**Kick-off memo: UV-C disinfection robot for supermarket aisles**

We clean supermarkets under contract and want a self-driving robot that disinfects the shelves on both sides of an aisle with UV-C light at night, while the shop is closed. We need 20 a year for our own crews.

**The work**
- Goods stand 0.6 to 0.9 m from the robot's flanks, up to 1.8 m high. They need at least 10 mJ/cm² in one pass at 0.1 m/s.
- Our dose sums call for 520 W into the lamp circuit, for 3.5 hours.
- Between aisles it travels at 0.9 m/s or more, up ramps of 5% and over sills of 15 mm, forwards and backwards.

**Where it must fit**
- At most 1,000 mm long, 850 mm wide over everything, and 2.3 m high. It must turn round in a passage of 1.2 m.
- At most 180 kg, for our van ramps.
- Vehicle supply is 24 V. Our docks press on two contact plates on the front centre line, 95 and 148 mm above the floor. Crews can also plug in a 230 V cord by day.

**Safety and care**
- Nobody may receive more than the daily UV-C limit of 60 J/m². The lamps must go out when a person comes near.
- An emergency stop within reach on either side. IP20 to IEC 60529; dry, indoor floors.
- One technician changes lamps and drive tyres on site with hand tools.

**Money and making**
- Aim for €25,000 a robot in parts and labour, and €15,000 for all tooling.
- Our builder is a sheet-metal and machine shop. It has no welding jigs for large frames, and two fitters assemble each robot.

---

**What the brief comes down to**

The lamps need 520 W × 3.5 h = 1,820 Wh. The robot is tall and light has to leave high up, so stopping and sills matter more than speed. I work with 155 kg, or 1,520 N. I size the running gear for sills of 20 mm, to have margin over the 15 asked.

**1. Light sideways, not all round**

A central column of upright tubes is simple, but it also shines along the aisle, where there are no goods and where a person may appear. I use four cassettes, two a side, with the tubes lying along the direction of travel. Each holds two 55 W lamps: 8 × 55 = 440 W, which leaves 80 W of the 520 for losses.

The tilt axes lie at 458 and 1,630 mm. The upper cassettes tilt 35° each way, the lower ones 8° up and 21° down. The equipment cabinet fills the height between, so the middle shelves are lit at an angle.

Tilt is set once per shop, so a motor earns nothing. Two disc springs at each end press a friction washer with about 1 kN. I estimate 6 N m of hold a cassette against 1.6 N m of weight.

**2. A battery for the lamps alone**

The base carries 24 V × 40 Ah = 960 Wh. The lamps would empty that in 1.8 h. They get their own battery, 25.6 V × 80 Ah = 2,048 Wh, which gives 3.9 h at 520 W. It weighs 19 kg, so it lies low, directly on the adapter plate above the base. An inverter feeds mains ballasts, which are bought parts.

**3. Drive wheels that keep their grip on a sill**

Four casters carry the body, 305 mm before and behind the drive axle. With rigid drive wheels in the middle, front casters on a 20 mm sill would lift the body about 11 mm there, and the wheels would spin in the air. So each drive wheel sits in a trailing carrier on one cross shaft. It can rise 21 mm and drop 14.

- The spring is compressed by 52 mm: 16 N/mm × 52 = 832 N. It acts 80 mm from the pivot and the wheel 150, so the wheel gets 832 × 80/150 = 444 N, plus the carrier's weight: about 480 N.
- A safety stop at 1.5 m/s² takes 155 × 1.5 = 233 N. The braking force acts 82 mm below the carriers' pivots and tends to lift the wheels. I estimate that the load on the two drive wheels falls from 960 to 830 N, so the tyres need a friction of 0.28.

**4. A motor that stays above the floor**

A 62 mm motor flange in line with a 125 mm wheel would hang 31.5 mm above the floor, below the shell's 50. The gearmotor therefore lies 104 mm high and drives through a spur pair of 23 and 46 teeth. With the 10:1 planetary gearbox that makes 20:1.

- Torque: 0.57 N m × 20 × 0.88 = 10 N m a wheel, 24 at peak.
- Speed: 3,360/20 = 168 rpm, or 1.1 m/s.
- A 5% ramp takes 76 N × 0.0625 m / 2 = 2.4 N m a wheel. With rolling resistance I estimate 6.
- A 20 mm sill would take about 690 N × 46 mm = 32 N m from rest, as its edge meets the wheel only 104 mm behind the carrier's pivot. That is beyond the peak of 24, so momentum has to help.
- The 1 N m brake on the motor holds 20 N m at the wheel.

The wheel runs on two 6002 bearings on a fixed axle, held between two 6 mm steel cheeks.

**5. A frame without a welding jig**

A welded tube frame would need a jig, straightening and paint. I use bolted slotted aluminium profile, sawn to length: 45 × 45, but for two 30 × 30 cross rails in the mast. The price aim and the builder's limits both point this way. The cabinet's front and side panels slide into the slots on foam tape and need no screws. The cabinet is 620 mm square, from 563 to 1,325 mm high, with a mast of four posts up to 2,078.

**6. Covers within the tooling money**

Injection moulds for covers of 890 × 580 mm would exceed €15,000 many times over. The two base covers are vacuum formed from ABS, 3 mm thick as designed, each over one male tool. Vacuum forming asks for draft and round edges: 3° and 22° on the top cover, 5° and 14° on the shell.

**7. People**

Two safety laser scanners at opposite corners look out at 190 mm through a slot round the base. Four thermal detectors on the roof look for people out to 8 m. Either can open the lamp relay, and so can the key switch. Stop buttons on both flanks and the door switch stop lamps and drives. The lamps start only after 60 s of warning. Welded mesh with gaps of 11.3 mm covers the tubes.

**Making, at 20 a year**

- Brackets, floor, roof, door, trays: laser-cut sheet, bent where needed. Flat blanks need no tooling.
- Frame: sawn profile, drilled, with M8 threads in the core where a screw enters.
- Caster beams, pivot blocks, carrier arms: sawn flat bar, drilled or milled.
- Hubs, axles, columns, tyres: turned. Gears: hobbed.
- Gear guards and light-bar clips: printed in PA12.
- Bought: motors, gearboxes, brakes, dampers, casters, scanners, batteries, inverter, ballasts, lamps and switchgear.

**Cables**

- Leads to the carriers pass through grommets in the tray and bend with the carriers.
- Switch leads in the rear hatch have loops 80 mm high, so that the hatch can be drawn off.
- Each cassette has one plug at its rear end.
- The three deck plugs have threads of 12, 16 and 20 mm, so none fits another's socket.

**Assembly**

1. Fit beams, columns, scanners, cameras, bay walls and pivot blocks to the tray; then the electronics on the bay walls, the dampers, the power board and the battery.
2. Fit shell, diffusers, casters and scanner guards.
3. Lift in the cross shaft with both carriers from below; fit belly plate and top cover.
4. Bolt the adapter plate and its posts to the deck with four M10 screws; slide in the lamp battery.
5. Build the cabinet upwards, each panel before the rail above it; then electrical panel, the mast's front and rear frames, door, roof, and the rails that join the two frames.
6. Hang, aim and plug in the cassettes.

**Service**

- Lamps: undo the mesh guard's six screws.
- Tyres: jack each end, set the casters on 120 mm blocks, and lower the drive unit through the shell. The tyres are glued to their hubs, so whole wheels are swapped. So tall a robot can tip or roll off: it needs a lifting stand that grips both casters of an end, still to be worked out.
- Lamp battery: take off the lower cassettes, the tier's sides and the battery's two straps.

**Check against the brief**

- Volume, 20 a year: met; no process depends on hard moulds.
- Dose of 10 mJ/cm²: to be tested. I estimate 15; the middle shelves are the place to measure.
- 520 W for 3.5 h: met by capacity, 3.9 h for the lamps with a new battery. Once it has aged below 1,820/2,048 = 89%, it must be replaced. That the base's own battery lasts as long is to be tested.
- 0.9 m/s: met forwards on level floor, 1.1; missed backwards, where 0.3 is the limit, on ramps, and over sills, which are taken at 0.3 to 0.5. Casters further apart would help but need a new base, so I ask the buyer whether these speeds will do.
- 5% ramp: met for torque, 6 N m of the rated 10. Stopping downhill is missed at 1.5 m/s², and to be tested with a gentler stop. I estimate that a safety stop on the level leaves only 60 N on the rear casters. The slope takes about 1,520 × 0.05 × 0.63/0.61 = 78 N more, more than they have, so they lift. Ramps must be taken slowly, so that a gentler stop will do. The safety stop must be set below 1.5 m/s², with longer scanner fields and more than the present 0.8 s before the brakes fall in; the rate has to be worked out.
- 15 mm sills: to be tested. Backwards I estimate a friction demand of 0.45. At 20 mm it would be 0.66, so sills of that height are for forward travel only. The drive wheels need the robot's momentum to climb, so sills are taken at 0.3 to 0.5 m/s, not from rest: even 15 mm would then ask about 660 N × 41 mm = 27 N m, over the peak of 24. If the run-up doesn't carry them over, the gearmotors need more torque.
- Length: met, 897 mm with the hatch's key switch. Width: met, 771 over the stop buttons. Height: met, 2,081.
- Turning in 1.2 m: met; it sweeps a circle of 1,017 mm.
- 180 kg: met on the 155 kg specified. A sum piece by piece gives about 163, so it must be weighed.
- 24 V and dock contacts: met, at 95 and 148 mm. The dock charges only the base; the lamp battery needs the cord.
- 60 J/m² limit, and lamps out when a person comes near: missed over two passes, the rest to be tested. I estimate 40 for a whole pass beyond 8 m. The thermal detectors have no safety rating, so the shop must stay closed. Two passes would make 80, so each way into the lit area needs a safety-rated switch and radio link to the lamp relay. As that relay is reset by itself after each warning, the link must hold it open until someone has searched the area and released it by hand from outside.
- Stop on either side: met, a button on each flank, 845 mm above the floor.
- IP20: missed at the scan slot, the rest to be tested. The slot is 218 − 183.5 = 34.5 mm high, and behind it about 58 mm lie open between the top cover and the diffusers' walls, so the 12.5 mm sphere gets up into the base. A shelf inside the cover, above the scan plane, has to close that way. Probe the scan slot and the notches in the tier's sides. The notches are 10 mm high and leave 10 + 1 = 11 mm, which clears the bolts' 6.4 mm heads and stops the 12.5 mm sphere; at 12 mm high they would leave 13 and let it in.
- One technician, hand tools: met for lamps, behind six M4 screws; missed for tyres until the lifting stand is worked out; handling the drive unit is then to be tested.
- Two fitters: to be tested on the first robot. The heaviest part, the lamp battery, weighs 19 kg.
- €25,000 and €15,000: not costed. Bolted profile, flat sheet and formed covers serve both, but parts, labour and tools have to be priced before release.

Trade-offs I accept:
- The base battery is reached only after the whole upper module is lifted off. At 98 kg it needs a hoist and a lifting frame that carries it under the cabinet's foot rails and steadies the mast, load-tested first. Pulled up by the mast, it would hang by friction alone, on screws clamped in upright slots.
- The mast has no tie across its top 380 mm. This saves two rails but lets the posts sway sideways.
- The module takes about 98 kg of the deck's 200, so spare load is about 102 kg, of which the 180 kg limit leaves only 180 − 163 = 17.

Open points, not yet in the model below:
- These hold up release: lifting frame, jacking stand, entrance switches, gentler stop, shelf above the scan slot.
- So do the costing and the buyer's answer on speed, as a no means a new base.

design.py (build123d, millimetres) builds the pieces and their assembly, and ends with product, the parts list, where each made piece names the folder of its shop programs. Its other words: bodies: what moves as one, the first standing still; joins: how the copies of a body hold; joints: a tree, each at 0 in the pose drawn; stops: copies that meet at the end of a range; loops: pins that close a linkage; couples: gears, screws, belts and cables; rolls: how it runs on the floor; springs: their two ends; cables: drawn only; order: each copy with the way it comes from, and how far; show: about six seconds of the product at work; along: threaded on before the wire is fixed; yearly: how many are made in a year; spec: the ratings, loads, sizes and flows of such a product; drives: what moves each axis; tools: tool points with their payload. Part 1 of 5:

FILE: design.py
"""UV-C aisle disinfection robot: a two-wheel mobile base under a profile frame with four lamp cassettes."""

import math
from collections import defaultdict
from functools import cache
from typing import NamedTuple

from build123d import *


# ---------------------------------------------------------------- sizes
# The front is -y. The origin lies on the floor, midway between the drive wheels.

# Covers of the base
BASE_W, BASE_L, BASE_R = 580, 890, 60
SKIN = 3  # wall of the formed covers
COVER_Z, SHOULDER_Z, DECK_Z = 218, 305, 352
COVER_DRAFT, SHOULDER_R = 3, 10
DECK_W, DECK_L, DECK_R = 484, 794, 38  # at the foot of the raised deck
DECK_DRAFT, COVE_R, DECK_EDGE_R = 22, 30, 8
EYE_X, EYE_Z, EYE_W, EYE_H = 32, 277, 46, 24  # camera windows
HATCH, HATCH_R, HATCH_GAP = (320, 68), 2, 0.75  # at the rear, from the rim up, for the main fuses and the power board
HATCH_Z = COVER_Z + HATCH[1] / 2
LEDGE, LEDGE_T, HATCH_SCREW_X, INSERT_D = (40, 44), 8, 150, 5
HATCH_SWITCHES = {"Main switch": 0, "Brake switch": -70}  # x
HATCH_LOOP_Y, HATCH_LOOP_W, HATCH_LOOP_H = 362, 42, 80  # the service loop in the switches' leads, which lets the hatch come off
SHELL_W, SHELL_L, SHELL_R = 540, 870, 50  # at the rim of the bottom shell
CLEARANCE, RIM_Z, SHELL_DRAFT, SHELL_EDGE_R = 50, 180, 5, 7
WELL_X, WELL_Y, WELL_R = 89, 191, 100  # the caster wells begin here
WELL_Z, WELL_DRAFT, ARCH_R = 150, 14, 30
CASTER_HOLE, SCANNER_CUT_R, CUT_R = (100, 70), 64, 10
DRIVE_WINDOW, DRIVE_WINDOW_Y = (508, 256), -56  # the whole drive unit comes out through it
BELLY_W, BELLY_SCREW_X = 320, 55  # the plate that closes it between the wheels
SHELL_SCREW = (154, 352)
CONTACT_Z, CONTACT_W, CONTACT_H, CONTACT_R = (95, 148), 32, 24, 4
CONTACT_EAR, CONTACT_BACK, CONTACT_PITCH, CONTACT_GAP = 62, 8, 50, 2
SONAR_X, SONAR_Z, SONAR_PITCH, SONAR_D = 136, 166, 28, 13
SONAR_FOOT, SONAR_TURN, SONAR_DROP, SONAR_LEG_W = (149, 404), 20, 58, 24
SONAR_FOOT_L, SONAR_FOOT_PITCH = 24, 12
DIFFUSER_T, DIFFUSER_R, DIFFUSER_Z, DIFFUSER_TOP = 3, 4, RIM_Z + 0.5, 222
STRIP_T, STRIP_H, STRIP_Z = 6, 16, 204  # status lamps behind the diffusers
END_GLOW, SIDE_GLOW = (-195, 145), (-302, 360)  # where the diffusers' walls begin and end
END_GLOW_SCREWS, SIDE_GLOW_SCREWS = (-170, 120), (-280, 30, 340)

# Chassis
TRAY_W, TRAY_L, TRAY_Z, TRAY_T, TRAY_TOP = 440, 750, 180, 3, 216
TRAY_FACE = TRAY_Z + TRAY_T
SEAT_W, SEAT_SCREW_U, SEAT_SCREW_Z = 56, 16, 202  # the scanner seats in the tray's cut corners
BAY_X, BAY_L, BAY_T, BAY_FOOT, BAY_TAB = 105, 540, 2, 26, (56, 22)
BAY_SCREW_X, BAY_SCREW_Y = 121, 250
BAY_PORTS = ((-205, 290), (215, 290))  # y, z
COLUMN_X, COLUMN_Y, COLUMN_D, SPIGOT_D, COLUMN_THREAD = 170, 240, 30, 20, 22
DECK_FRAME, DECK_WINDOW, DECK_FRAME_T = (400, 540), (340, 416), 2
DECK_FRAME_Z = DECK_Z - SKIN - DECK_FRAME_T
COVER_SCREW = (93, 242)
SOCKET_Y, SOCKET_WINDOW = -242, (140, 44)
SOCKETS = {"Stop": (-45, 16), "Data": (0, 12), "Deck": (45, 20)}  # x and thread; no plug fits another's socket
PORT_D = 40  # cable ports, each with a grommet
TRAY_PORTS = ((160, 70), (55, -195), (65, 182))
BEAM_W, BEAM_T, BEAM_L, BEAM_Y, BEAM_SCREWS_X = 100, 25, 510, 275, (-140, -100, 100, 140)
JACK_D, JACK_Z = 25, CLEARANCE - 1  # a jacking post under the middle of each caster beam
BASE_BATTERY, BATTERY_PADS = (200, 300, 150), ((-120, 205), (120, 205))
STRAP_W, STRAP_T, STRAP_FOOT = 40, 2, 28
STRAP_GAP, STRAP_PAD_INSET = 4, 16  # rubber pads of 5 are squeezed in the gap, close to the legs
BOARD_T, STANDOFF_H = 1.6, 10
POWER_BOARD, POWER_BOARD_Y, LAMP_BOARD, BOARD_INSET = (170, 110), 262, (140, 100), 6
FUSE_X, FUSE_Y, FUSE_BRACKET, FUSE_FOOT_PITCH = 85, 325, (104, 30, 95), 70  # the main fuses face the hatch; width, foot, height
CAMERA_FOOT_Y, CAMERA_STEP_Z, CAMERA_BACK_Y, CAMERA_TOP = -362, 228, -409, 296
CAMERA_BRACKET_W, CAMERA_T, CAMERA_SCREW_X, CAMERA_PITCH, CAMERA_FOOT = 110, 2, 30, 20, 26
CAMERA_SCREW_Y = CAMERA_FOOT_Y + 16

# Laser scanners, hung upside down at two opposite corners
SCANNER_X, SCANNER_Y, SCANNER_BACK = 231, 386, 55
SCAN_Z = 190  # the scan plane, in the slot that runs all round between the diffusers' shelves and the top cover's rim
SCANNER_H, SCAN_FROM_CAP = 148, 42  # the beam leaves the window this far from the hood's end
SCANNER_Z = SCAN_Z - SCAN_FROM_CAP
HOOD_R, HOOD_CAP_H, HOOD_EDGE = 47, 21, 2  # the hood's opaque end cap, which hangs in the bottom shell's round cut
SCAN_WINDOW_H, SCAN_WINDOW_TOP_R = 43, 35  # the window is the cone above that cap
SCAN_WINDOW_Z = SCANNER_Z + HOOD_CAP_H
HOOD_TOP = SCAN_WINDOW_Z + SCAN_WINDOW_H
SCANNER_SCREW_U, SCANNER_SCREWS_Z = 22, (235, 275)
GUARD_Z, GUARD_R, GUARD_T = 138, 54, 5
GUARD_PITCH, GUARD_LUG_Y, GUARD_LUG_R, GUARD_GAP_R, GUARD_SPACER_D = 76, 310, 11, 28, 16  # its two arms pass the caster's race
BRACKET_W, BRACKET_T, BRACKET_Z = 64, 5, (188, 288)

# Running gear
WHEEL_D, WHEEL_W, TRACK = 125, 32, 445
AXLE_Z = WHEEL_D / 2
CASTER_X, CASTER_Y, CASTER_H, TRAIL = 203, 305, 155, 40
# Trailing carriers, their springs and their drives
ARM_W, ARM_T, ARM_X, ARM_Y, ARM_Z = 60, 15, 181, (-172, -56), 142.5
CHEEK_T, CHEEK_TOP, CHEEK_Y, CHEEK_R = 6, 152, (-172, -83), 5
AXLE_LOBE, PIVOT_LOBE, GUARD_LOBE, EYE_NOTCH = 13, 22, (10, (6, 122)), 12
CHEEK_SCREWS_Y, CHEEK_DOWELS_Y, DOWEL_D, DOWEL_L = (-162, -130, -98), (-146, -114), 5, 16
PIVOT_Y, PIVOT_Z, SHAFT_D, JOURNAL_D, BUSH_D, BUSH_FLANGE = -150, 82, 25, 20, 23, 1.5
END_PLAY, SHIM_T, SHAFT_GROOVE, SHAFT_EDGE = 0.2, 1, (19, 1.3), 1.5  # the shim, DIN 988, is picked to leave this play a side; DIN 471, 20 x 1.2
SHAFT_FLAT = (16, 10)  # under each of its two screws: width, and distance from the axis
BLOCK_W, BLOCK_T, BLOCK_PITCH, BLOCK_DOWEL_PITCH = 100, 20, 76, 44
ROCK = (-5.5, 8)  # the wheel drops 14, for the 11 that front casters on a sill of 20 ask, and rises 21
DAMPER_Y, DAMPER_L, DAMPER_PORT = -70, 150, (56, 44)  # between its eyes as fitted
# Each spring presses with 16 N/mm x 52 = 830 N, 80 from the pivot: with the carriers' weight the drive wheels bear 960 N, 60% of the robot.
SPRING_WIRE, SPRING_D, SPRING_FREE, SPRING_L, SPRING_RATE = 5, 36, 154, 102, 16
PIN_D, PIN_L, PIN_THREAD = 10, 16, 13  # shoulder screws ISO 7379, 10 x 16, M8
DAMPER_POST, DAMPER_POST_LEG, DAMPER_POST_HEAD = (15, 92, 124), 20, 32  # an arch over the spring
DAMPER_PLATE, DAMPER_PLATE_X = (76, 110, 5), 175
MODULE, PINION_TEETH, GEAR_TEETH, BACKLASH, PLANET_RATIO = 1.5, 23, 46, 0.08, 10
MOTOR_Y, GEAR_CENTRES = -31, MODULE * (PINION_TEETH + GEAR_TEETH) / 2
MOTOR_Z = AXLE_Z + math.sqrt(GEAR_CENTRES**2 - MOTOR_Y**2)
PILOT_D, GEARBOX_PCD, GEARBOX_L, MOTOR_L, MOTOR_PCD, BRAKE_L, BRAKE_PCD = 40, 52, 52, 70, 70, 29, 48
PINION_X, PINION_W, PINION_BORE, KEY_W, KEYWAY_DEPTH = 185, 16, 14, 5, 2.3
GEAR_X, GEAR_W, GEAR_BORE, GEAR_PCD = 185.5, 15, 40, 51
HUB_X, HUB_STEP_D, RIM_D, RECESS_D, RECESS_DEPTH, HUB_LIP_D = 183.5, 62, 105, 90, 12, 28
BEARING_BORE, BEARING_D, BEARING_W, BEARINGS_X = 15, 32, 9, (185.5, 213.5)  # 6002-2RS
CIRCLIP_GROOVE = (33.7, 1.3)  # DIN 472, 32 x 1.2
COLLAR_D, COLLAR_PLAY = 20, 0.5  # the axle is clamped to the inner cheek, and floats in the outer
SHROUD_R, SHROUD_WALL, SHROUD_H, SHROUD_LUG = (37.5, 32), 2, 24.5, (40, 40)  # inside, round the gear and the pinion; it passes over a sill of 20
INNER_CHEEK_X, OUTER_CHEEK_X = ARM_X - CHEEK_T, ARM_X + ARM_W
SHOULDER_X, SHIM_X = INNER_CHEEK_X - BUSH_FLANGE - END_PLAY, OUTER_CHEEK_X + CHEEK_T + BUSH_FLANGE + END_PLAY
SHAFT_L = 2 * (SHIM_X + SHIM_T + SHAFT_GROOVE[1] + SHAFT_EDGE)

# Slotted profile
PROFILE, SMALL_PROFILE, SLOT_W, PROFILE_R = 45, 30, 8.2, 2
LIP, SMALL_LIP, FACE_WALL, WEB = 4, 2.2, 3, 1.6
CHAMBER, CORE, CORE_BORE, KEY_HOLE, CORE_THREAD = 21, 14, 6.8, 6.5, 26  # inside of the profile

# Frame
ADAPTER, ADAPTER_T, ADAPTER_R, ADAPTER_WINDOW, ADAPTER_WINDOW_Y = (430, 740), 8, 20, (180, 150), 100
ADAPTER_Z = DECK_Z + 3  # it bears on the columns, clear of the cover even where that keeps its sheet's 4.3
TIER_Z, TIER_X = ADAPTER_Z + ADAPTER_T, 157.5
CABINET, CABINET_Z, CABINET_TOP, BAND_H = 620, 563, 1325, 70
POST = (CABINET - PROFILE) / 2  # from the middle to a post's axis
SPAN = CABINET - 2 * PROFILE
FOOT_Z, HEAD_Z = CABINET_Z + PROFILE / 2, CABINET_TOP - PROFILE / 2
WAIST_Z = FOOT_Z + PROFILE + BAND_H
MAST_X, MAST_TOP, CROSS_Z, CAP_T = 140.5, 2078, 1683, 3
MAST_RAIL_Z = MAST_TOP - PROFILE / 2
GUSSET, GUSSET_W, GUSSET_T, GUSSET_SCREW = 40, 28, 5, 22
PANEL_T, SURROUND_T, SURROUND_W, PANEL_GRIP = 5, 1, 25, 13.2  # thicknesses and grip in the slots
INFILL_T = PANEL_T + SURROUND_T
TAPE_T = SLOT_W - INFILL_T  # foam tape of 3, squeezed between a panel and its slot
TIER_OPENING = (2 * TIER_X - PROFILE, CABINET_Z - TIER_Z)
OPENING = (SPAN, HEAD_Z - WAIST_Z - PROFILE)
OPENING_Z = (HEAD_Z + WAIST_Z) / 2
LAMP_BATTERY, TIER_STRAPS_Y, BATTERY_STOP = (230, 420, 175), (-100, 100), (100, 216.5)
TIER_SIDE_X, TIER_SIDE_FLANGE, TIER_SIDE_PITCH, BOLT_NOTCH = 146, 30, 120, (20, 10)
TIER_GLANDS, GLAND_D = ((-80, 30), (80, 30)), 12  # from the middle of the rear insert
TIER_WINDOW, TIER_HATCH_T, TIER_HATCH_PITCH = (180, 134), 1.5, (200, 110)  # the dark insert in front covers the way to the deck's plugs
POLE_FUSE = (56, 24, 24)  # on the lamp battery's plus pole
CONNECTOR, CONNECTOR_AT, CONNECTOR_LAP, CONNECTOR_SCREWS = (48, 37, 16), (20, 240), 15, ((-26, -9.5), (-26, 9.5))  # behind that battery
SWITCH_HOLE, SWITCH_NOTCH = 22.3, (3.2, 24.1)  # IEC 60947-5-1, with its notch against turning
SWITCH_BAND_T, BAND_EARTH = 3, (215, 0)
BAND_SWITCHES = {"Key switch": -150, "Buzzer": -75, "Reset button": 75, "Charging inlet": 150}  # along the rear band
STOP_Y, STOP_Z, STOP_BOX, STOP_PITCH, STOP_PORT = 150, 845, (70, 55), 50, 14

# Floor, roof, door and electrical panel
SHEET_T = 2
FOLDED_SPAN = SPAN - 1  # over the flanges of the sheets that go in between two profiles; their screws spring them out
FLOOR_H, FLOOR_SCREWS, FLOOR_PORTS = 38, (-170, 170), ((0, -225), (0, 225))
FAN, FAN_T, FAN_PITCH, FANS = 120, 25, 105, ((-180, 0), (180, 0))
VENT_W, VENT_PITCH = 5, 9
ROOF_W, ROOF_L, ROOF_H, ROOF_FLAT, ROOF_SLOPE, ROOF_SCREWS_Y = 604, 524, 26, 490, 60, (-200, 200)
ROOF_TOP = CABINET_TOP + ROOF_H
CAMERA_GLAND, ROOF_GLAND, ROOF_SENSOR, SENSOR_D = (0, 160), (215, 150), (197, 230), 16
INVERTER_GLANDS = {"earth": (-72, 160), "minus": (-45, 160), "outlet": (45, 160), "plus": (72, 160), "remote": (99, 160)}
EARTH_D, ROOF_EARTH, FLOOR_EARTH, DOOR_EARTH, CASSETTE_EARTH = 4, (-96, 120), (205, 130), (215, 100), (235, -28)
ROOF_VENTS_X, ROOF_VENT_L, ROOF_VENT_ROWS = (-110, 110), 80, (195, 6)
INVERTER, INVERTER_Y, INVERTER_BASE, INVERTER_PITCH = (220, 327, 120), -62, 21, (248, 200)
INVERTER_EARTH_Z = 35  # the earth screw in its rear face
DOOR_T, DOOR_LAP, DOOR_R = 3, 9, 6
HINGES_Z, HINGE_H, HINGE_PITCH, HINGE_RISE = (-190, 190), 50, 28, 9
LOCK_X, LOCK_D, LOCK_FLATS, DOOR_SENSOR_X, MAGNET_PITCH = -240, 19, 16, -190, 36
RELEASE_AT = (0, -110)  # the hold-to-run button that frees the brakes, in the door
PANEL_Y, PANEL_FLANGE, PANEL_OVER, PANEL_SCREW = -60, 40, 19, 25
POWER_RAIL_Z, SIGNAL_RAIL_Z, DIN_L, DIN_SCREWS_X = 1010, 1160, 480, (-228, 228)  # top-hat rails EN 60715, 35 x 7.5
LAMP_BOARD_AT, CHARGER_AT, CHARGER_PITCH = (-130, 850), (110, 840), (190, 90)  # x, z
PANEL_EARTHS = {"terminals": (195, 925), "inlet": (235, 760), "floor": (-190, 740), "door": (-240, 880)}

# Light bars
BAR_X, BAR_H, BAR_T, BAR_BOARD_H, BAR_LEAD = (-235, 265), 26, 5, 22, 12
LEDS_X, LED_HOLE = [-221 + 34 * k for k in range(15)], 12
BAR_LEAD_X = LEDS_X[7]
CLIP_W, CLIP_T, CLIP_Z, CLIP_HEAD = 8, 3, (-14, 60), (13, 10)

# Lamp cassettes and their tilt brackets
LOWER_LAMP_Z, UPPER_LAMP_Z = 458, 1630
TILT_T, TILT_H, TILT_FOOT, TILT_REACH, TILT_TIP = 3, 140, 42, 30, (48, 8)
TILT_PITCH, CASSETTE_PITCH = 60, 100  # of the screws in a fixed bracket, clear of the cross rail's key hole, and in a cassette's
TILT_Y = CABINET / 2 - TILT_T  # the inner face of a fixed bracket
PIVOT_HOLE, FRICTION_D, FRICTION_T = 8.3, 28, 1  # the friction washer between the two brackets of a pair
CASSETTE_BRACKET_Y = TILT_Y - FRICTION_T
DISC_D, DISC_BORE, DISC_T, DISC_H = 16, 8.2, 0.9, 1  # disc spring DIN 2093 A 16, pressed from 1.25 to this height
CASSETTE_H, CASSETTE_D = 173, 77
CASSETTE_L, CASSETTE_T = 600, 1.5
LAMP_GUARD_T, LAMP_GUARD_D, LAMP_GUARD_H, LAMP_GUARD_FRONT = 1, 34, 180, 83
LAMP_GUARD_L = CASSETTE_L + 2 * LAMP_GUARD_T + 0.8  # the tray's end walls spring out to meet it
GUARD_WINDOW = (576, 158)
MESH_WIRE, MESH_PITCH, MESH_WIRES, MESH = 1.2, (50, 12.5), (12, 14), (592, 170)  # 88% open; gaps of 11.3 keep out the 12 mm finger of IEC 60529
GUARD_SCREW = (59, 68)  # out from the back, and above and below the middle one
REFLECTOR_T, REFLECTOR_X, REFLECTOR_FLAT, REFLECTOR_LIP, REFLECTOR_L = 0.8, 30, 60, (76, 82), 584
TUBE_Z, HOLDER_Y, TUBE_CLIP, WIRE_PORT_D = 38, 274, (-220, 8), 18
BALLAST_PITCH, LAMP_SOCKET_X, LAMP_SOCKET_D = 350, 17, 12

# Metric threads: pitch, clearance hole
PITCH = {3: 0.5, 4: 0.7, 5: 0.8, 6: 1, 8: 1.25, 10: 1.5, 12: 1.75}
CLEAR = {3: 3.4, 4: 4.5, 5: 5.5, 6: 6.6, 8: 9, 10: 11}
CLINCH = {4: (5.4, 7.9, 2), 5: (6.4, 8.7, 2), 6: (8.7, 11, 4), 8: (10.5, 12.7, 5.5)}  # self-clinching nuts: hole, body, height
STANDOFF = {3: 4.2, 4: 7.1}  # holes for self-clinching standoffs
LEAD_IN = 0.5

X, Y, Z = Vector(1, 0, 0), Vector(0, 1, 0), Vector(0, 0, 1)
SIDES = (1, -1)
UP = (Align.CENTER, Align.CENTER, Align.MIN)
DOWN = (Align.CENTER, Align.CENTER, Align.MAX)


# ---------------------------------------------------------------- features that many pieces share
def tan(degrees):
    return math.tan(math.radians(degrees))


def corners(x, y):
    return [(sx * x, sy * y) for sx in SIDES for sy in SIDES]


def circle_of(diameter, count, first=0):
    turns = [math.radians(first + 360 * k / count) for k in range(count)]
    return [(diameter / 2 * math.cos(t), diameter / 2 * math.sin(t)) for t in turns]


def frame(origin, z, x=None):
    """A place whose z axis points along z."""
    return Location(Plane(Vector(origin), x_dir=x, z_dir=z))


class Bore(NamedTuple):
    """A hole that is drilled, and perhaps tapped, reamed or countersunk."""

    kind: str  # drill, tap, ream, sink
    d: float
    at: tuple
    along: Vector
    depth: float
    blind: bool = False

    @property
    def drill(self):
        return {"tap": round(self.d - PITCH.get(self.d, 0) + 0.001, 1), "ream": self.d - 0.25, "sink": CLEAR.get(self.d)}.get(self.kind, self.d)

    @property
    def drill_depth(self):
        return self.depth + self.blind * {"tap": 3 * PITCH.get(self.d, 0), "ream": 0.5}.get(self.kind, 0)


def bore(holes):
    for hole in holes:
        with Locations(frame(hole.at, -hole.along)):
            if hole.kind == "sink":  # ISO 10642
                Cone(hole.drill / 2, 1.125 * hole.d, 1.125 * hole.d - hole.drill / 2, align=DOWN, mode=Mode.SUBTRACT)
            Cylinder((hole.drill if hole.kind == "sink" else hole.d) / 2, hole.depth, align=DOWN, mode=Mode.SUBTRACT)
            if hole.blind:
                Cylinder(hole.drill / 2, hole.drill_depth, align=DOWN, mode=Mode.SUBTRACT)
                with Locations((0, 0, -hole.drill_depth)):
                    Cone(0, hole.drill / 2, 0.3 * hole.drill, align=DOWN, mode=Mode.SUBTRACT)


def pierce(plane, d, points, reach=20):
    """Round holes through whatever lies within reach of the plane."""
    with Locations(*[plane.location * Pos(*p) for p in points]):
        Cylinder(d / 2, 2 * reach, mode=Mode.SUBTRACT)


def switch_holes(points, t):
    """Notched holes for panel devices, through a sheet that lies on z = 0."""
    width, over = SWITCH_NOTCH
    for x, y in points:
        rod(SWITCH_HOLE, 0, t, (x, y), Mode.SUBTRACT)
        block(x - width / 2, x + width / 2, y, y + over - SWITCH_HOLE / 2, 0, t, Mode.SUBTRACT)


def nut_holes(nuts):
    """Holes for self-clinching nuts, given as places by thread."""
    for d, places in nuts.items():
        with Locations(*places):
            Cylinder(CLINCH[d][0] / 2, 5, align=DOWN, mode=Mode.SUBTRACT)


def block(x0, x1, y0, y1, z0, z1, mode=Mode.ADD):
    with Locations(((x0 + x1) / 2, (y0 + y1) / 2, (z0 + z1) / 2)):
        Box(abs(x1 - x0), abs(y1 - y0), abs(z1 - z0), mode=mode)


def rod(d, z0, z1, at=(0, 0), mode=Mode.ADD):
    with Locations((*at, (z0 + z1) / 2)):
        Cylinder(d / 2, abs(z1 - z0), mode=mode)


def lead_in(d, point, out):
    """Chamfers the mouth of a bore that opens toward out."""
    with Locations(frame(point, out)):
        Cone(d / 2, d / 2 + LEAD_IN, LEAD_IN, align=DOWN, mode=Mode.SUBTRACT)


def outline(points, radii=None):
    """A closed sketch through the points; radii maps a point's index to its corner radius."""
    with BuildSketch() as sketch:
        with BuildLine():
            Polyline(*points, close=True)
        make_face()
        for k, radius in (radii or {}).items():
            fillet(sketch.vertices().sort_by_distance((*points[k], 0))[0], radius)
    face = sketch.sketch.face()
    return face if face.normal_at().Z > 0 else -face


def lobed(lobes):
    """A closed sketch of straight lines and arcs, counter-clockwise round these circles (radius, centre); a negative radius is a hollow."""
    touches = []  # where each straight edge leaves one lobe and meets the next
    for (r0, c0), (r1, c1) in zip(lobes, lobes[1:] + lobes[:1]):
        way = Vector(*c1) - Vector(*c0)
        out = way.normalized().rotate(Axis.Z, -math.degrees(math.acos((r0 - r1) / way.length)))
        touches.append((Vector(*c0) + out * r0, Vector(*c1) + out * r1))
    with BuildSketch() as sketch:
        with BuildLine():
            for k, (start, end) in enumerate(touches):
                Line(start, end)
                TangentArc(end, touches[(k + 1) % len(touches)][0], tangent=end - start)
        make_face()
    return sketch.sketch


def bent(points, t):
    """The section of a sheet that is bent at each corner to a radius of t. The metal lies left of the points' way."""
    path = [Vector(*p) for p in points]
    lefts = [Z.cross(b - a).normalized() for a, b in zip(path, path[1:])]
    mitres = [lefts[0], *((m + n) / (1 + m.dot(n)) for m, n in zip(lefts, lefts[1:])), lefts[-1]]
    other = [p + m * t for p, m in zip(path, mitres)]
    radii = {}
    for k in range(1, len(path) - 1):
        turns_left = lefts[k - 1].cross(lefts[k]).Z > 0
        radii[k], radii[2 * len(path) - 1 - k] = (2 * t, t) if turns_left else (t, 2 * t)
    return outline([(p.X, p.Y) for p in path + other[::-1]], radii)


def flange(a, b, height, t, up=Z, r=None, wings=0):
    """Folds a wall up from the edge a to b of a sheet's underside. Seen from up, the sheet lies left of that edge."""
    a, b, r = Vector(a), Vector(b), r or t
    along = (b - a).normalized()
    section = Plane(a, x_dir=along.cross(up), z_dir=-along)
    with BuildSketch() as bend:
        with Locations((0, r + t)):
            Circle(r + t)
            Circle(r, mode=Mode.SUBTRACT)
        Rectangle(r + t, r + t, align=Align.MIN, mode=Mode.INTERSECT)
    extrude(section * bend.sketch, amount=(b - a).length, dir=along)
    leg = outline([(r, r + t), (r + t, r + t), (r + t, height), (r, height)])
    extrude(section.offset(wings) * leg, amount=(b - a).length + 2 * wings, dir=along)


def pan(length, width, height, t, wings=0):
    """A sheet on z = 0 with its four sides folded up; the sizes are outside."""
    x, y = length / 2 - 2 * t, width / 2 - 2 * t
    block(-x, x, -y, y, 0, t)
    rim = [(-x, -y), (x, -y), (x, y), (-x, y)]
    for k in range(4):
        flange(rim[k], rim[(k + 1) % 4], height, t, wings=wings)


def turned(profile):
    """Revolves a list of (diameter, z) about z."""
    revolve(Plane.XZ * outline([(d / 2, z) for d, z in profile]), Axis.Z)


def gear_outline(teeth):
    """Involute teeth of 20 degrees; one stands on +x."""
    pitch_r = MODULE * teeth / 2
    base_r, tip_r, root_r = pitch_r * math.cos(math.radians(20)), pitch_r + MODULE, pitch_r - 1.25 * MODULE
    involute = lambda r: math.tan(a := math.acos(min(1, base_r / r))) - a
    half = lambda r: (math.pi * MODULE / 2 - BACKLASH) / (2 * pitch_r) + involute(pitch_r) - involute(r)
    polar = lambda r, a: (r * math.cos(a), r * math.sin(a))
    start_r = max(base_r, root_r + 0.3 * MODULE)
    radii = [start_r + (tip_r - start_r) * k / 4 for k in range(5)]
    step, foot = 2 * math.pi / teeth, half(start_r) + 0.15 * MODULE / root_r
    with BuildSketch() as sketch:
        with BuildLine():
            for k in range(teeth):
                for side in SIDES:
                    Line(polar(root_r, k * step + side * foot), polar(start_r, k * step + side * half(start_r)))
                    Spline(*[polar(r, k * step + side * half(r)) for r in radii])
                ThreePointArc(*[polar(tip_r, k * step + side * half(tip_r)) for side in (-1, 0, 1)])
                ThreePointArc(*[polar(root_r, k * step + a) for a in (foot, step / 2, step - foot)])
        make_face()
    return sketch.sketch


# ---------------------------------------------------------------- covers of the base
@cache
def cover_body(inset=0, below=0):
    """The top cover as a solid, less inset all round and run on below its rim."""
    grow = below * tan(COVER_DRAFT) - inset
    shrink = inset * tan(45 - DECK_DRAFT / 2)
    with BuildPart() as body:
        with BuildSketch(Plane.XY.offset(COVER_Z - below)):
            RectangleRounded(BASE_W + 2 * grow, BASE_L + 2 * grow, BASE_R + grow)
        extrude(amount=SHOULDER_Z - COVER_Z - inset + below, taper=COVER_DRAFT)
        fillet(body.edges().group_by(Axis.Z)[-1], SHOULDER_R - inset)
        with BuildSketch(Plane.XY.offset(SHOULDER_Z - inset)):
            RectangleRounded(DECK_W - 2 * shrink, DECK_L - 2 * shrink, DECK_R - shrink)
        extrude(amount=DECK_Z - SHOULDER_Z, taper=DECK_DRAFT)
        shoulder = body.faces().filter_by(Plane.XY).sort_by(Axis.Z)[1]
        fillet(shoulder.inner_wires()[0].edges(), COVE_R + inset)
        fillet(body.edges().group_by(Axis.Z)[-1], DECK_EDGE_R - inset)
    return body.part


@cache
def make_top_cover():
    deck = Plane.XY.offset(DECK_Z)
    with BuildPart() as cover:
        add(cover_body())
        add(cover_body(SKIN, 1), mode=Mode.SUBTRACT)
        with BuildSketch(Plane.XZ.offset(BASE_L / 2)):
            with Locations((-EYE_X, EYE_Z), (EYE_X, EYE_Z)):
                SlotOverall(EYE_W, EYE_H)
        extrude(amount=-5 * SKIN, mode=Mode.SUBTRACT)
        block(-HATCH[0] / 2, HATCH[0] / 2, BASE_L / 2 - 5 * SKIN, BASE_L, 0, COVER_Z + HATCH[1], Mode.SUBTRACT)
        with BuildSketch(deck):
            with Locations((0, SOCKET_Y)):
                RectangleRounded(*SOCKET_WINDOW, CUT_R)
        extrude(amount=-2 * SKIN, mode=Mode.SUBTRACT)
        pierce(deck, SPIGOT_D + 2, corners(COLUMN_X, COLUMN_Y), 2 * SKIN)
        pierce(deck, CLEAR[6], corners(*COVER_SCREW), 2 * SKIN)
    return cover.part


HATCH_SCREWS = [(s * HATCH_SCREW_X, 0) for s in SIDES]
LEDGE_HOLES = [Bore("drill", INSERT_D, (HATCH_SCREW_X - HATCH[0] / 2, 0, LEDGE_T), -Z, LEDGE_T)]


@cache
def make_hatch():
    with BuildPart() as hatch:
        with BuildSketch():
            RectangleRounded(*(size - 2 * HATCH_GAP for size in HATCH), HATCH_R)
        extrude(amount=SKIN)
        pierce(Plane.XY, CLEAR[4], HATCH_SCREWS)
        switch_holes([(x, 0) for x in HATCH_SWITCHES.values()], SKIN)
    return hatch.part


@cache
def make_hatch_ledge():
    """Half of it is solvent-welded behind the cover or the shell; the hatch or the belly plate lies on the other half."""
    with BuildPart() as ledge:
        with BuildSketch():
            RectangleRounded(*LEDGE, 3)
        extrude(amount=LEDGE_T)
        bore(LEDGE_HOLES)
    return ledge.part


@cache
def shell_body(inset=0, above=0):
    """The bottom shell as a solid, less inset all round and run on above its rim."""
    grow, well = above * tan(SHELL_DRAFT) - inset, 500
    with BuildPart() as arch:
        with BuildSketch(Plane.XY.offset(CLEARANCE)):
            RectangleRounded(well + 2 * inset, well + 2 * inset, WELL_R + inset)
        extrude(amount=WELL_Z - CLEARANCE + inset, taper=WELL_DRAFT)
        fillet(arch.edges().group_by(Axis.Z)[-1], ARCH_R + inset)
    with BuildPart() as body:
        with BuildSketch(Plane.XY.offset(RIM_Z + above)):
            RectangleRounded(SHELL_W + 2 * grow, SHELL_L + 2 * grow, SHELL_R + grow)
        extrude(amount=CLEARANCE + inset - RIM_Z - above, taper=SHELL_DRAFT)
        with Locations(*corners(WELL_X + well / 2, WELL_Y + well / 2)):
            add(arch.part, mode=Mode.SUBTRACT)
        normals = defaultdict(list)
        for face in body.faces():
            for edge in face.edges():
                normals[edge].append(face.normal_at(edge @ 0.5))
        creases = [e for e, (m, n) in normals.items() if m.dot(n) < 0.99 and (e @ 0.5).Z < RIM_Z]
        fillet(creases, SHELL_EDGE_R - inset)
    return body.part


def apron_y(z):
    """How far the bottom shell's outer face lies from the middle, at its ends."""
    return SHELL_L / 2 - (RIM_Z - z) * tan(SHELL_DRAFT)


SCANNERS = [(s * SCANNER_X, -s * SCANNER_Y) for s in SIDES]
SONAR_EYES = [(s * SONAR_X + e * SONAR_PITCH / 2, SONAR_Z) for s in SIDES for e in SIDES]
CONTACT_SCREWS = [(s * CONTACT_PITCH / 2, z) for s in SIDES for z in CONTACT_Z]
SONAR_PLACE = Pos(SONAR_FOOT[0], -SONAR_FOOT[1], WELL_Z) * Rot(0, 0, SONAR_TURN)
SONAR_FOOT_HOLES = [(s * SONAR_FOOT_PITCH / 2, 0) for s in SIDES]
SONAR_FOOT_SCREWS = [tuple((SONAR_PLACE * Pos(*p)).position)[:2] for p in SONAR_FOOT_HOLES]
SONAR_LEAD = tuple((SONAR_PLACE * Pos(0, 26)).position)[:2]
SHELL_HOLES = [
    *[Bore("drill", SONAR_D + 0.25, (x, end * (apron_y(z) + 1), z), -Y * end, SKIN + 2) for end in SIDES for x, z in SONAR_EYES],
    *[Bore("drill", CLEAR[5], (x, -apron_y(z) - 1, z), Y, SKIN + 2) for x, z in CONTACT_SCREWS],
    *[Bore("drill", CLEAR[size], (*p, WELL_Z + SKIN), -Z, SKIN) for size, points in ((6, corners(*SHELL_SCREW)), (4, [*SONAR_FOOT_SCREWS, SONAR_LEAD])) for p in points],
]
CONTACT_WINDOW = (CONTACT_W + 2 * CONTACT_GAP, CONTACT_H + 2 * CONTACT_GAP, CONTACT_R + CONTACT_GAP)
JACK_POSTS, JACK_HOLE = [(0, s * CASTER_Y) for s in SIDES], JACK_D + 3
BELLY_SCREWS = corners(BELLY_SCREW_X, DRIVE_WINDOW[1] / 2 + LEDGE_HOLES[0].at[0])


@cache
def make_bottom_shell():
    roofs = Plane.XY.offset(WELL_Z)
    with BuildPart() as shell:
        add(shell_body())
        add(shell_body(SKIN, 1), mode=Mode.SUBTRACT)
        pierce(roofs, 2 * SCANNER_CUT_R, SCANNERS, RIM_Z)
        with BuildSketch(roofs):
            with Locations(*corners(CASTER_X, CASTER_Y)):
                SlotOverall(*CASTER_HOLE)
        extrude(amount=2 * SKIN, both=True, mode=Mode.SUBTRACT)
        with BuildSketch(Plane.XY.offset(CLEARANCE)):
            with Locations((0, DRIVE_WINDOW_Y)):
                RectangleRounded(*DRIVE_WINDOW, CUT_R)
            with Locations(*JACK_POSTS):
                Circle(JACK_HOLE / 2)
        extrude(amount=4 * SKIN, both=True, mode=Mode.SUBTRACT)
        with BuildSketch(Plane.XZ.offset(SHELL_L / 2)):
            with Locations(*[(0, z) for z in CONTACT_Z]):
                RectangleRounded(*CONTACT_WINDOW)
        extrude(amount=-6 * SKIN, mode=Mode.SUBTRACT)
        bore(SHELL_HOLES)
    return shell.part


@cache
def make_belly_plate():
    with BuildPart() as plate:
        with BuildSketch():
            RectangleRounded(BELLY_W, DRIVE_WINDOW[1] - 2 * HATCH_GAP, HATCH_R)
        extrude(amount=SKIN)
        pierce(Plane.XY, CLEAR[4], BELLY_SCREWS)
    return plate.part


GLOW_X, GLOW_Y = TRAY_W / 2 + STRIP_T, TRAY_L / 2 + STRIP_T  # the diffusers' inner faces
SHELF_X, SHELF_Y = GLOW_X + DIFFUSER_T + DIFFUSER_R, GLOW_Y + DIFFUSER_T + DIFFUSER_R  # where their flat shelves begin


def diffuser_shelf(x0, x1, y0, y1):
    """The part of the bottom shell's rim outline that lies in this box."""
    with BuildSketch(Plane.XY.offset(DIFFUSER_Z)) as shelf:
        RectangleRounded(SHELL_W, SHELL_L, SHELL_R)
        with Locations(((x0 + x1) / 2, (y0 + y1) / 2)):
            Rectangle(x1 - x0, y1 - y0, mode=Mode.INTERSECT)
        with Locations(*SCANNERS):
            Circle(SCANNER_CUT_R, mode=Mode.SUBTRACT)
    extrude(shelf.sketch, amount=DIFFUSER_T)


@cache
def make_end_diffuser():
    edge = -SHELF_Y
    with BuildPart() as diffuser:
        diffuser_shelf(0.5 - SHELF_X, SCANNER_X, -SHELL_L, edge)
        flange((END_GLOW[1], edge, DIFFUSER_Z), (END_GLOW[0], edge, DIFFUSER_Z), DIFFUSER_TOP - DIFFUSER_Z, DIFFUSER_T, r=DIFFUSER_R)
        pierce(Plane.XZ.offset(GLOW_Y), CLEAR[5], [(x, STRIP_Z) for x in END_GLOW_SCREWS])
    return diffuser.part


@cache
def make_side_diffuser():
    edge = SHELF_X
    with BuildPart() as diffuser:
        diffuser_shelf(edge, SHELL_W, -SCANNER_Y, SHELL_L)
        flange((edge, SIDE_GLOW[1], DIFFUSER_Z), (edge, SIDE_GLOW[0], DIFFUSER_Z), DIFFUSER_TOP - DIFFUSER_Z, DIFFUSER_T, r=DIFFUSER_R)
        pierce(Plane.YZ.offset(GLOW_X), CLEAR[5], [(y, STRIP_Z) for y in SIDE_GLOW_SCREWS])
    return diffuser.part


CONTACT_HOLES = [Bore("tap", 4, (s * CONTACT_PITCH / 2, 0, 0), -Z, CONTACT_BACK) for s in SIDES]
CONTACT_STUD = [Bore("tap", 4, (0, 0, -CONTACT_BACK), Z, 6, True)]


@cache
def make_charging_contact():
    with BuildPart() as contact:
        Box(CONTACT_EAR, CONTACT_H, CONTACT_BACK, align=DOWN)
        with BuildSketch():
            RectangleRounded(CONTACT_W, CONTACT_H, CONTACT_R)
        extrude(amount=SKIN)
        bore(CONTACT_HOLES + CONTACT_STUD)
    return contact.part


SONAR_LEG_Y = 2 - SONAR_FOOT_L / 2 - 2 * SHEET_T  # the leg's outer face
SONAR_LEG_Z = 12 + SONAR_PITCH / 2 - SONAR_DROP


@cache
def make_sonar_bracket():
    with BuildPart() as bracket:
        section = bent([(SONAR_LEG_Y, -SONAR_DROP), (SONAR_LEG_Y, 0), (SONAR_FOOT_L / 2 - 4, 0)][::-1], SHEET_T)
        extrude(Plane.YZ * section, amount=SONAR_LEG_W / 2, both=True)
        pierce(Plane.XY, CLEAR[4], SONAR_FOOT_HOLES, 2 * SHEET_T)
        pierce(Plane.XZ, SONAR_D + 0.2, [(0, SONAR_LEG_Z + s * SONAR_PITCH / 2) for s in SIDES])
    return bracket.part


# ---------------------------------------------------------------- chassis
SCANNER_PLACES = [Rot(0, 0, turn) * Pos(SCANNER_X, -SCANNER_Y) * Rot(0, 0, 45) for turn in (0, 180)]
BLOCK_SCREWS = [(s * BAY_SCREW_X, PIVOT_Y + e * BLOCK_PITCH / 2) for s in SIDES for e in SIDES]
BLOCK_DOWELS = [(s * BAY_SCREW_X, PIVOT_Y + e * BLOCK_DOWEL_PITCH / 2) for s in SIDES for e in SIDES]
BEAM_SCREWS = [(x, s * CASTER_Y) for s in SIDES for x in BEAM_SCREWS_X]
BAY_MIDDLE_SCREWS, BAY_END_SCREWS = [(s * BAY_SCREW_X, 0) for s in SIDES], corners(BAY_SCREW_X, BAY_SCREW_Y)
CAMERA_SCREWS = [(s * CAMERA_SCREW_X, CAMERA_SCREW_Y) for s in SIDES]
FUSE_FOOT_SCREWS = [(FUSE_X + s * FUSE_FOOT_PITCH / 2, FUSE_Y + FUSE_BRACKET[1] - 10) for s in SIDES]
DAMPER_X, DAMPER_POST_X, DAMPER_POST_PITCH = ARM_X - PIN_L / 2, ARM_X + DAMPER_POST[0] / 2, DAMPER_POST[1] - DAMPER_POST_LEG
DAMPER_POST_SCREWS = [(s * DAMPER_POST_X, DAMPER_Y + e * DAMPER_POST_PITCH / 2) for s in SIDES for e in SIDES]


def strap_screws(span):
    return [(s * (span / 2 + STRAP_FOOT - 9), 0) for s in SIDES]


def board_holes(size):
    return corners(size[0] / 2 - BOARD_INSET, size[1] / 2 - BOARD_INSET)


BASE_STRAP_SCREWS = [(y, x) for x, y in strap_screws(BASE_BATTERY[1])]
POWER_BOARD_POSTS = [(x, POWER_BOARD_Y + y) for x, y in board_holes(POWER_BOARD)]
TRAY_HOLES = [Bore(kind, d, (*p, TRAY_FACE), -Z, TRAY_T) for kind, d, points in (("tap", 3, POWER_BOARD_POSTS), ("ream", DOWEL_D, BLOCK_DOWELS)) for p in points]
# Self-clinching nuts by thread; each stands on the far side from its screw.
TRAY_NUTS = {
    6: [frame((*p, TRAY_Z), -Z) for p in BAY_MIDDLE_SCREWS + BASE_STRAP_SCREWS],
    5: [frame((*p, TRAY_Z), -Z) for p in CAMERA_SCREWS + FUSE_FOOT_SCREWS] + [frame((*p, TRAY_FACE), Z) for p in corners(*SHELL_SCREW)],
    4: [
        *[frame((s * (TRAY_W / 2 - TRAY_T), s * y, STRIP_Z), -X * s) for s in SIDES for y in SIDE_GLOW_SCREWS],
        *[frame((s * x, s * (TRAY_T - TRAY_L / 2), STRIP_Z), Y * s) for s in SIDES for x in END_GLOW_SCREWS],
    ],
}
STRIP_PORT, STRIP_PORTS = 10, (-100, 200)  # for the status lamps' leads: x in the end walls, y in the sides


@cache
def make_chassis_tray():
    x, y, height = TRAY_W / 2 - 2 * TRAY_T, TRAY_L / 2 - 2 * TRAY_T, TRAY_TOP - TRAY_Z
    seat_v = SCANNER_BACK + BRACKET_T + 2 * TRAY_T
    cut = SCANNER_X + SCANNER_Y - seat_v * math.sqrt(2)
    half = [(-x, -y), (cut - y, -y), (x, x - cut)]
    with BuildPart() as tray:
        extrude(Plane.XY.offset(TRAY_Z) * outline(half + [(-a, -b) for a, b in half]), amount=TRAY_T)
        for s, seat in zip(SIDES, SCANNER_PLACES):
            flange((-s * (x - 3), -s * y, TRAY_Z), (s * (cut - y - 5), -s * y, TRAY_Z), height, TRAY_T)
            flange((s * x, s * (x - cut + 5), TRAY_Z), (s * x, s * (y - 3), TRAY_Z), height, TRAY_T)
            flange(*[(seat * Pos(u * SEAT_W / 2, seat_v, TRAY_Z)).position for u in (-1, 1)], height, TRAY_T)
            pierce(Plane(seat * Plane.XZ.offset(-seat_v).location), CLEAR[5], [(u * SEAT_SCREW_U, SEAT_SCREW_Z) for u in SIDES], 3 * TRAY_T)
        pierce(Plane.XZ, STRIP_PORT, [(STRIP_PORTS[0], STRIP_Z)], TRAY_L)
        pierce(Plane.YZ, STRIP_PORT, [(STRIP_PORTS[1], STRIP_Z)], TRAY_W)
        floor = Plane.XY.offset(TRAY_Z)
        pierce(floor, CLEAR[10], corners(COLUMN_X, COLUMN_Y))
        pierce(floor, CLEAR[8], BLOCK_SCREWS + BEAM_SCREWS + JACK_POSTS + DAMPER_POST_SCREWS)
        pierce(floor, CLEAR[6], BAY_END_SCREWS)
        with BuildSketch(floor):
            with Locations(*[(s * DAMPER_X, DAMPER_Y) for s in SIDES]):
                SlotOverall(*DAMPER_PORT, rotation=90)
        extrude(amount=TRAY_T, mode=Mode.SUBTRACT)
        pierce(floor, PORT_D, TRAY_PORTS)
        nut_holes(TRAY_NUTS)
        bore(TRAY_HOLES)
    return tray.part


class Unit(NamedTuple):
    """A bought box on a bay wall: where its middle lies along and up the wall, its sizes, and its screws from that middle."""

    y: float
    z: float
    size: tuple
    screws: list


UNIT_Z = 280
MOTOR_CONTROLLER = Unit(-95, UNIT_Z, (140, 112, 30), corners(60, 50))
CONTACTORS = [Unit(y, UNIT_Z, (44, 78, 58), [(0, -32), (0, 32)]) for y in (26, 98)]
PRECHARGE = Unit(155, UNIT_Z, (28, 70, 16), [(0, -29), (0, 29)])
COMPUTER = Unit(-120, UNIT_Z, (116, 112, 42), corners(40, 50))
SAFETY_CONTROLLER = Unit(0, UNIT_Z, (90, 112, 70), [(0, -50), (0, 50)])
ROUTER = Unit(120, UNIT_Z, (110, 108, 28), [(0, -48), (0, 48)])
WALL_UNITS = {1: [MOTOR_CONTROLLER, *CONTACTORS, PRECHARGE], -1: [COMPUTER, SAFETY_CONTROLLER, ROUTER]}


def bay_wall_nuts(side):
    """The left wall is turned half round, so that its y runs the other way."""
    units = [frame((BAY_X, side * u.y + a, u.z + b), -X) for u in WALL_UNITS[side] for a, b in u.screws]
    return {4: units, 5: [frame((COVER_SCREW[0], s * COVER_SCREW[1], DECK_FRAME_Z - BAY_T), -Z) for s in SIDES]}


def bay_wall(side):
    with BuildPart() as wall:
        section = bent([(BAY_X - BAY_TAB[1], DECK_FRAME_Z - BAY_T), (BAY_X, DECK_FRAME_Z - BAY_T), (BAY_X, TRAY_FACE), (BAY_X + BAY_FOOT, TRAY_FACE)], BAY_T)
        extrude(Plane.XZ * section, amount=BAY_L / 2, both=True)
        gap = BAY_L / 2 - BAY_TAB[0]  # the battery lifts out between the two top tabs
        block(0, BASE_W, -gap, gap, DECK_FRAME_Z - 3 * BAY_T, DECK_Z, Mode.SUBTRACT)
        pierce(Plane.XY.offset(TRAY_FACE), CLEAR[6], [(BAY_SCREW_X, y) for y in (-BAY_SCREW_Y, 0, BAY_SCREW_Y)])
        pierce(Plane.XY.offset(TRAY_FACE), CLEAR[8], [(x, side * y) for x, y in BLOCK_SCREWS if x > 0])
        pierce(Plane.YZ.offset(BAY_X), PORT_D, [(side * y, z) for y, z in BAY_PORTS])
        nut_holes(bay_wall_nuts(side))
    return wall.part


@cache
def make_right_bay_wall():
    return bay_wall(1)


@cache
def make_left_bay_wall():
    return bay_wall(-1)


COLUMN_L, COLUMN_SHOULDER = ADAPTER_Z - TRAY_FACE, DECK_FRAME_Z - TRAY_FACE

COLUMN_PROFILE = [(COLUMN_D - 1, 0), (COLUMN_D, 0.5), (COLUMN_D, COLUMN_SHOULDER), (SPIGOT_D, COLUMN_SHOULDER), (SPIGOT_D, COLUMN_L - 0.5), (SPIGOT_D - 1, COLUMN_L)]
COLUMN_HOLES = [Bore("tap", 10, (0, 0, 0), Z, COLUMN_THREAD, True), Bore("tap", 10, (0, 0, COLUMN_L), -Z, COLUMN_THREAD, True)]


@cache
def make_deck_column():
    with BuildPart() as column:
        turned([(0, 0), *COLUMN_PROFILE, (0, COLUMN_L)])
        bore(COLUMN_HOLES)
    return column.part


@cache
def make_deck_frame():
    with BuildPart() as ring:
        with BuildSketch():
            RectangleRounded(*DECK_FRAME, 20)
            RectangleRounded(*DECK_WINDOW, 30, mode=Mode.SUBTRACT)
        extrude(amount=DECK_FRAME_T)
        pierce(Plane.XY, SPIGOT_D + 0.5, corners(COLUMN_X, COLUMN_Y))
        pierce(Plane.XY, CLEAR[5], corners(*COVER_SCREW))
        for x, d in SOCKETS.values():
            pierce(Plane.XY, d + 0.3, [(x, SOCKET_Y)])
    return ring.part


def strap(span, height):
    """A hat that draws a battery down through two rubber pads."""
    x, foot, top = span / 2 + 0.5, span / 2 + STRAP_FOOT, height + STRAP_GAP
    with BuildPart() as hat:
        extrude(Plane.XZ * bent([(-foot, 0), (-x, 0), (-x, top), (x, top), (x, 0), (foot, 0)], STRAP_T), amount=STRAP_W / 2, both=True)
        pierce(Plane.XY, CLEAR[6], strap_screws(span))
    return hat.part


@cache
def make_base_strap():
    return strap(*BASE_BATTERY[1:])


@cache
def make_tier_strap():
    return strap(LAMP_BATTERY[0], LAMP_BATTERY[2])


SCANNER_BRACKET_HOLES = [Bore("tap", 5, (s * SEAT_SCREW_U, SCANNER_BACK + BRACKET_T, SEAT_SCREW_Z), -Y, BRACKET_T) for s in SIDES]
SCANNER_SCREWS = [(s * SCANNER_SCREW_U, z) for s in SIDES for z in SCANNER_SCREWS_Z]


@cache
def make_scanner_bracket():
    """It carries the scanner by its back, and touches nothing that a knock reaches."""
    low, high = BRACKET_Z
    with BuildPart() as bracket:
        with BuildSketch(Plane.XZ.offset(-SCANNER_BACK)):
            with Locations((0, (low + high) / 2)):
                RectangleRounded(BRACKET_W, high - low, 6)
        extrude(amount=-BRACKET_T)
        pierce(Plane.XZ.offset(-SCANNER_BACK), CLEAR[5], SCANNER_SCREWS)
        bore(SCANNER_BRACKET_HOLES)
    return bracket.part


GUARD_LUGS = [(CASTER_X + s * GUARD_PITCH / 2, -GUARD_LUG_Y) for s in SIDES]


@cache
def make_scanner_guard():
    """It lies 5 under the scanner's hood, and takes low knocks straight into the caster beam."""
    outer, inner = GUARD_LUGS
    with BuildPart() as guard:
        extrude(lobed([(GUARD_R, SCANNERS[0]), (GUARD_LUG_R, outer), (GUARD_LUG_R, inner)]), amount=GUARD_T, dir=Z)
        rod(2 * GUARD_GAP_R, 0, GUARD_T, (CASTER_X, -CASTER_Y), Mode.SUBTRACT)
        pierce(Plane.XY, CLEAR[8], GUARD_LUGS)
    return guard.part


CAMERA_BACK_SCREWS = [(s * EYE_X + e * CAMERA_PITCH / 2, EYE_Z) for s in SIDES for e in SIDES]


@cache
def make_camera_bracket():
    way = [(CAMERA_BACK_Y, CAMERA_TOP), (CAMERA_BACK_Y, CAMERA_STEP_Z), (CAMERA_FOOT_Y, CAMERA_STEP_Z), (CAMERA_FOOT_Y, TRAY_FACE), (CAMERA_FOOT_Y + CAMERA_FOOT, TRAY_FACE)]
    with BuildPart() as bracket:
        extrude(Plane.YZ * bent(way, CAMERA_T), amount=CAMERA_BRACKET_W / 2, both=True)
        pierce(Plane.XY.offset(TRAY_FACE), CLEAR[5], CAMERA_SCREWS)
        pierce(Plane.XZ.offset(-CAMERA_BACK_Y), CLEAR[3], CAMERA_BACK_SCREWS)
        pierce(Plane.XZ.offset(-CAMERA_BACK_Y), 12, [(s * EYE_X, EYE_Z - 13) for s in SIDES])  # for the cameras' plugs
    return bracket.part


MAIN_FUSE, MAIN_FUSE_SCREWS = (32, 100, 28), [(0, -44), (0, 44)]
MAIN_FUSE_PLACE = frame((FUSE_X, FUSE_Y + SHEET_T, HATCH_Z), Y, Z)
FUSE_BRACKET_NUTS = {4: [frame((FUSE_X + x, FUSE_Y, HATCH_Z), -Y) for _, x in MAIN_FUSE_SCREWS]}


@cache
def make_fuse_bracket():
    w, foot, h = FUSE_BRACKET
    with BuildPart() as bracket:
        section = bent([(FUSE_Y, TRAY_FACE + h), (FUSE_Y, TRAY_FACE), (FUSE_Y + foot, TRAY_FACE)], SHEET_T)
        extrude(Plane.YZ.offset(FUSE_X) * section, amount=w / 2, both=True)
        pierce(Plane.XY.offset(TRAY_FACE), CLEAR[5], FUSE_FOOT_SCREWS)
        nut_holes(FUSE_BRACKET_NUTS)
    return bracket.part


# The beam is drawn as the front one. Two rows of screws hold it; those of the inner row go into the deck columns and the bay walls,
# which take a sill's blow on the casters past the tray's sheet.
def front_of(points):
    return [(x, y) for x, y in points if y <= -COLUMN_Y]


BEAM_HOLES = [
    *[Bore("tap", d, (*p, BEAM_T), -Z, BEAM_T) for d, points in ((6, BAY_END_SCREWS), (8, BEAM_SCREWS + GUARD_LUGS), (12, corners(CASTER_X, CASTER_Y))) for p in front_of(points)],
    *[Bore("sink", 10, (*p, 0), Z, BEAM_T) for p in front_of(corners(COLUMN_X, COLUMN_Y))],
    *[Bore("drill", CLEAR[8], (*p, BEAM_T), -Z, BEAM_T) for p in front_of(JACK_POSTS)],
    *[Bore("drill", CLEAR[4], (*p, BEAM_T), -Z, BEAM_T) for p in front_of([(x, -y) for x, y in POWER_BOARD_POSTS])],  # room for the board spacers' studs
]


@cache
def make_caster_beam():
    with BuildPart() as beam:
        with Locations((0, -BEAM_Y)):
            Box(BEAM_L, BEAM_W, BEAM_T, align=UP)
        bore(BEAM_HOLES)
    return beam.part


JACK_L = CASTER_H - JACK_Z
JACK_PROFILE = [(JACK_D - 2, 0), (JACK_D, 1), (JACK_D, JACK_L - 0.5), (JACK_D - 1, JACK_L)]
JACK_HOLES = [Bore("tap", 8, (0, 0, JACK_L), -Z, 20, True)]


@cache
def make_jacking_post():
    """A toe jack under it lifts one end of the robot, so that blocks go under the casters there. So tall a robot can tip or roll off: never without a stand that grips both casters."""
    with BuildPart() as post:
        turned([(0, 0), *JACK_PROFILE, (0, JACK_L)])
        bore(JACK_HOLES)
    return post.part


# Where the plugs stand on the two boards
POWER_PLUGS = {
    "battery": (66, 24), "data": (-72, -12), "deck": (32, 44), "computer": (14, 44), "safety": (2, 44), "router": (-10, 44),
    "left strip": (-62, 44), "rear strip": (-47, 44), "front strip": (-32, 44), "right strip": (60, 44),
    **{f"sonar {k + 1}": (10 + 13 * k, -46) for k in range(5)},
}
LAMP_PLUGS = {
    "right bar": (-48, 42), "rear bar": (-36, 42), "left bar": (-24, 42), "front bar": (-12, 42), "camera": (4, 42), "inverter": (21, 42), "relays": (42, 42),
    "right fan": (-45, -42), "left fan": (-30, -42), "buzzer": (-15, -42), "supply": (30, -42), "data": (45, -42),
}


def bare_board(size):
    with BuildPart() as board:
        Box(*size, BOARD_T, align=UP)
        pierce(Plane.XY, 3.2, board_holes(size))
    return board.part


@cache
def make_power_board():
    return bare_board(POWER_BOARD)


@cache
def make_lamp_board():
    return bare_board(LAMP_BOARD)


# ---------------------------------------------------------------- trailing carriers and drive wheels
BLOCK_H, BLOCK_SEAT, BLOCK_DOWEL_IN = TRAY_Z - PIVOT_Z, SHAFT_D + 0.05, DOWEL_L - TRAY_T + 0.2
BLOCK_HOLES = [
    Bore("tap", 8, (0, 0, 0), Z, SHAFT_D / 2 + 18, True),
    *[Bore("tap", 8, (0, s * BLOCK_PITCH / 2, BLOCK_H), -Z, 20, True) for s in SIDES],
    *[Bore("ream", DOWEL_D, (0, s * BLOCK_DOWEL_PITCH / 2, BLOCK_H), -Z, BLOCK_DOWEL_IN + 1, True) for s in SIDES],
]


@cache
def make_pivot_block():
    """Two dowels locate its milled top under a bay wall; one screw draws the cross shaft up into its open seat."""
    with BuildPart() as pivot:
        Box(BLOCK_T, BLOCK_W, BLOCK_H, align=UP)
        pierce(Plane.YZ, BLOCK_SEAT, [(0, 0)])
        bore(BLOCK_HOLES)
    return pivot.part


JOURNAL_GROUND_D, GROOVE_X = JOURNAL_D - 0.04, SHIM_X + SHIM_T
SHAFT_END = [(JOURNAL_GROUND_D - 1, SHAFT_L / 2), (JOURNAL_GROUND_D, SHAFT_L / 2 - 0.5), (JOURNAL_GROUND_D, SHOULDER_X), (SHAFT_D, SHOULDER_X)]
SHAFT_HOLES = [Bore("drill", CLEAR[8], (SHAFT_D / 2, 0, s * BAY_SCREW_X), -X, SHAFT_D) for s in SIDES]


@cache
def make_cross_shaft():
    """Each carrier runs between a shoulder and a circlip of its own; the flats lie toward +x."""
    (width, flat), (groove_d, groove_w) = SHAFT_FLAT, SHAFT_GROOVE
    with BuildPart() as shaft:
        end = [*SHAFT_END[:2], *[(d, GROOVE_X + z) for d, z in ((JOURNAL_GROUND_D, groove_w), (groove_d, groove_w), (groove_d, 0), (JOURNAL_GROUND_D, 0))], *SHAFT_END[2:]]
        turned([(0, SHAFT_L / 2), *end, *[(d, -z) for d, z in end[::-1]], (0, -SHAFT_L / 2)])
        for s in SIDES:
            block(flat, SHAFT_D, -SHAFT_D, SHAFT_D, s * BAY_SCREW_X - width / 2, s * BAY_SCREW_X + width / 2, Mode.SUBTRACT)
        bore(SHAFT_HOLES)
    return shaft.part


# The arm's origin lies in the middle of its section; turned over, it serves the other side.
ARM_HOLES = [
    *[Bore("tap", 6, (-s * ARM_W / 2, y, 0), X * s, 16, True) for s in SIDES for y in CHEEK_SCREWS_Y],
    *[Bore("ream", DOWEL_D, (-s * ARM_W / 2, y, 0), X * s, 11, True) for s in SIDES for y in CHEEK_DOWELS_Y],
    Bore("tap", 8, (-ARM_W / 2, DAMPER_Y, 0), X, PIN_THREAD + 3, True),
]


@cache
def make_carrier_arm():
    with BuildPart() as arm:
        block(-ARM_W / 2, ARM_W / 2, *ARM_Y, -ARM_T / 2, ARM_T / 2)
        bore(ARM_HOLES)
    return arm.part


DAMPER_POST_HOLES = [
    Bore("tap", 8, (DAMPER_POST[0] / 2, 0, ARM_Z + DAMPER_L - TRAY_FACE), -X, DAMPER_POST[0]),
    *[Bore("tap", 8, (0, s * DAMPER_POST_PITCH / 2, 0), Z, 16, True) for s in SIDES],
]
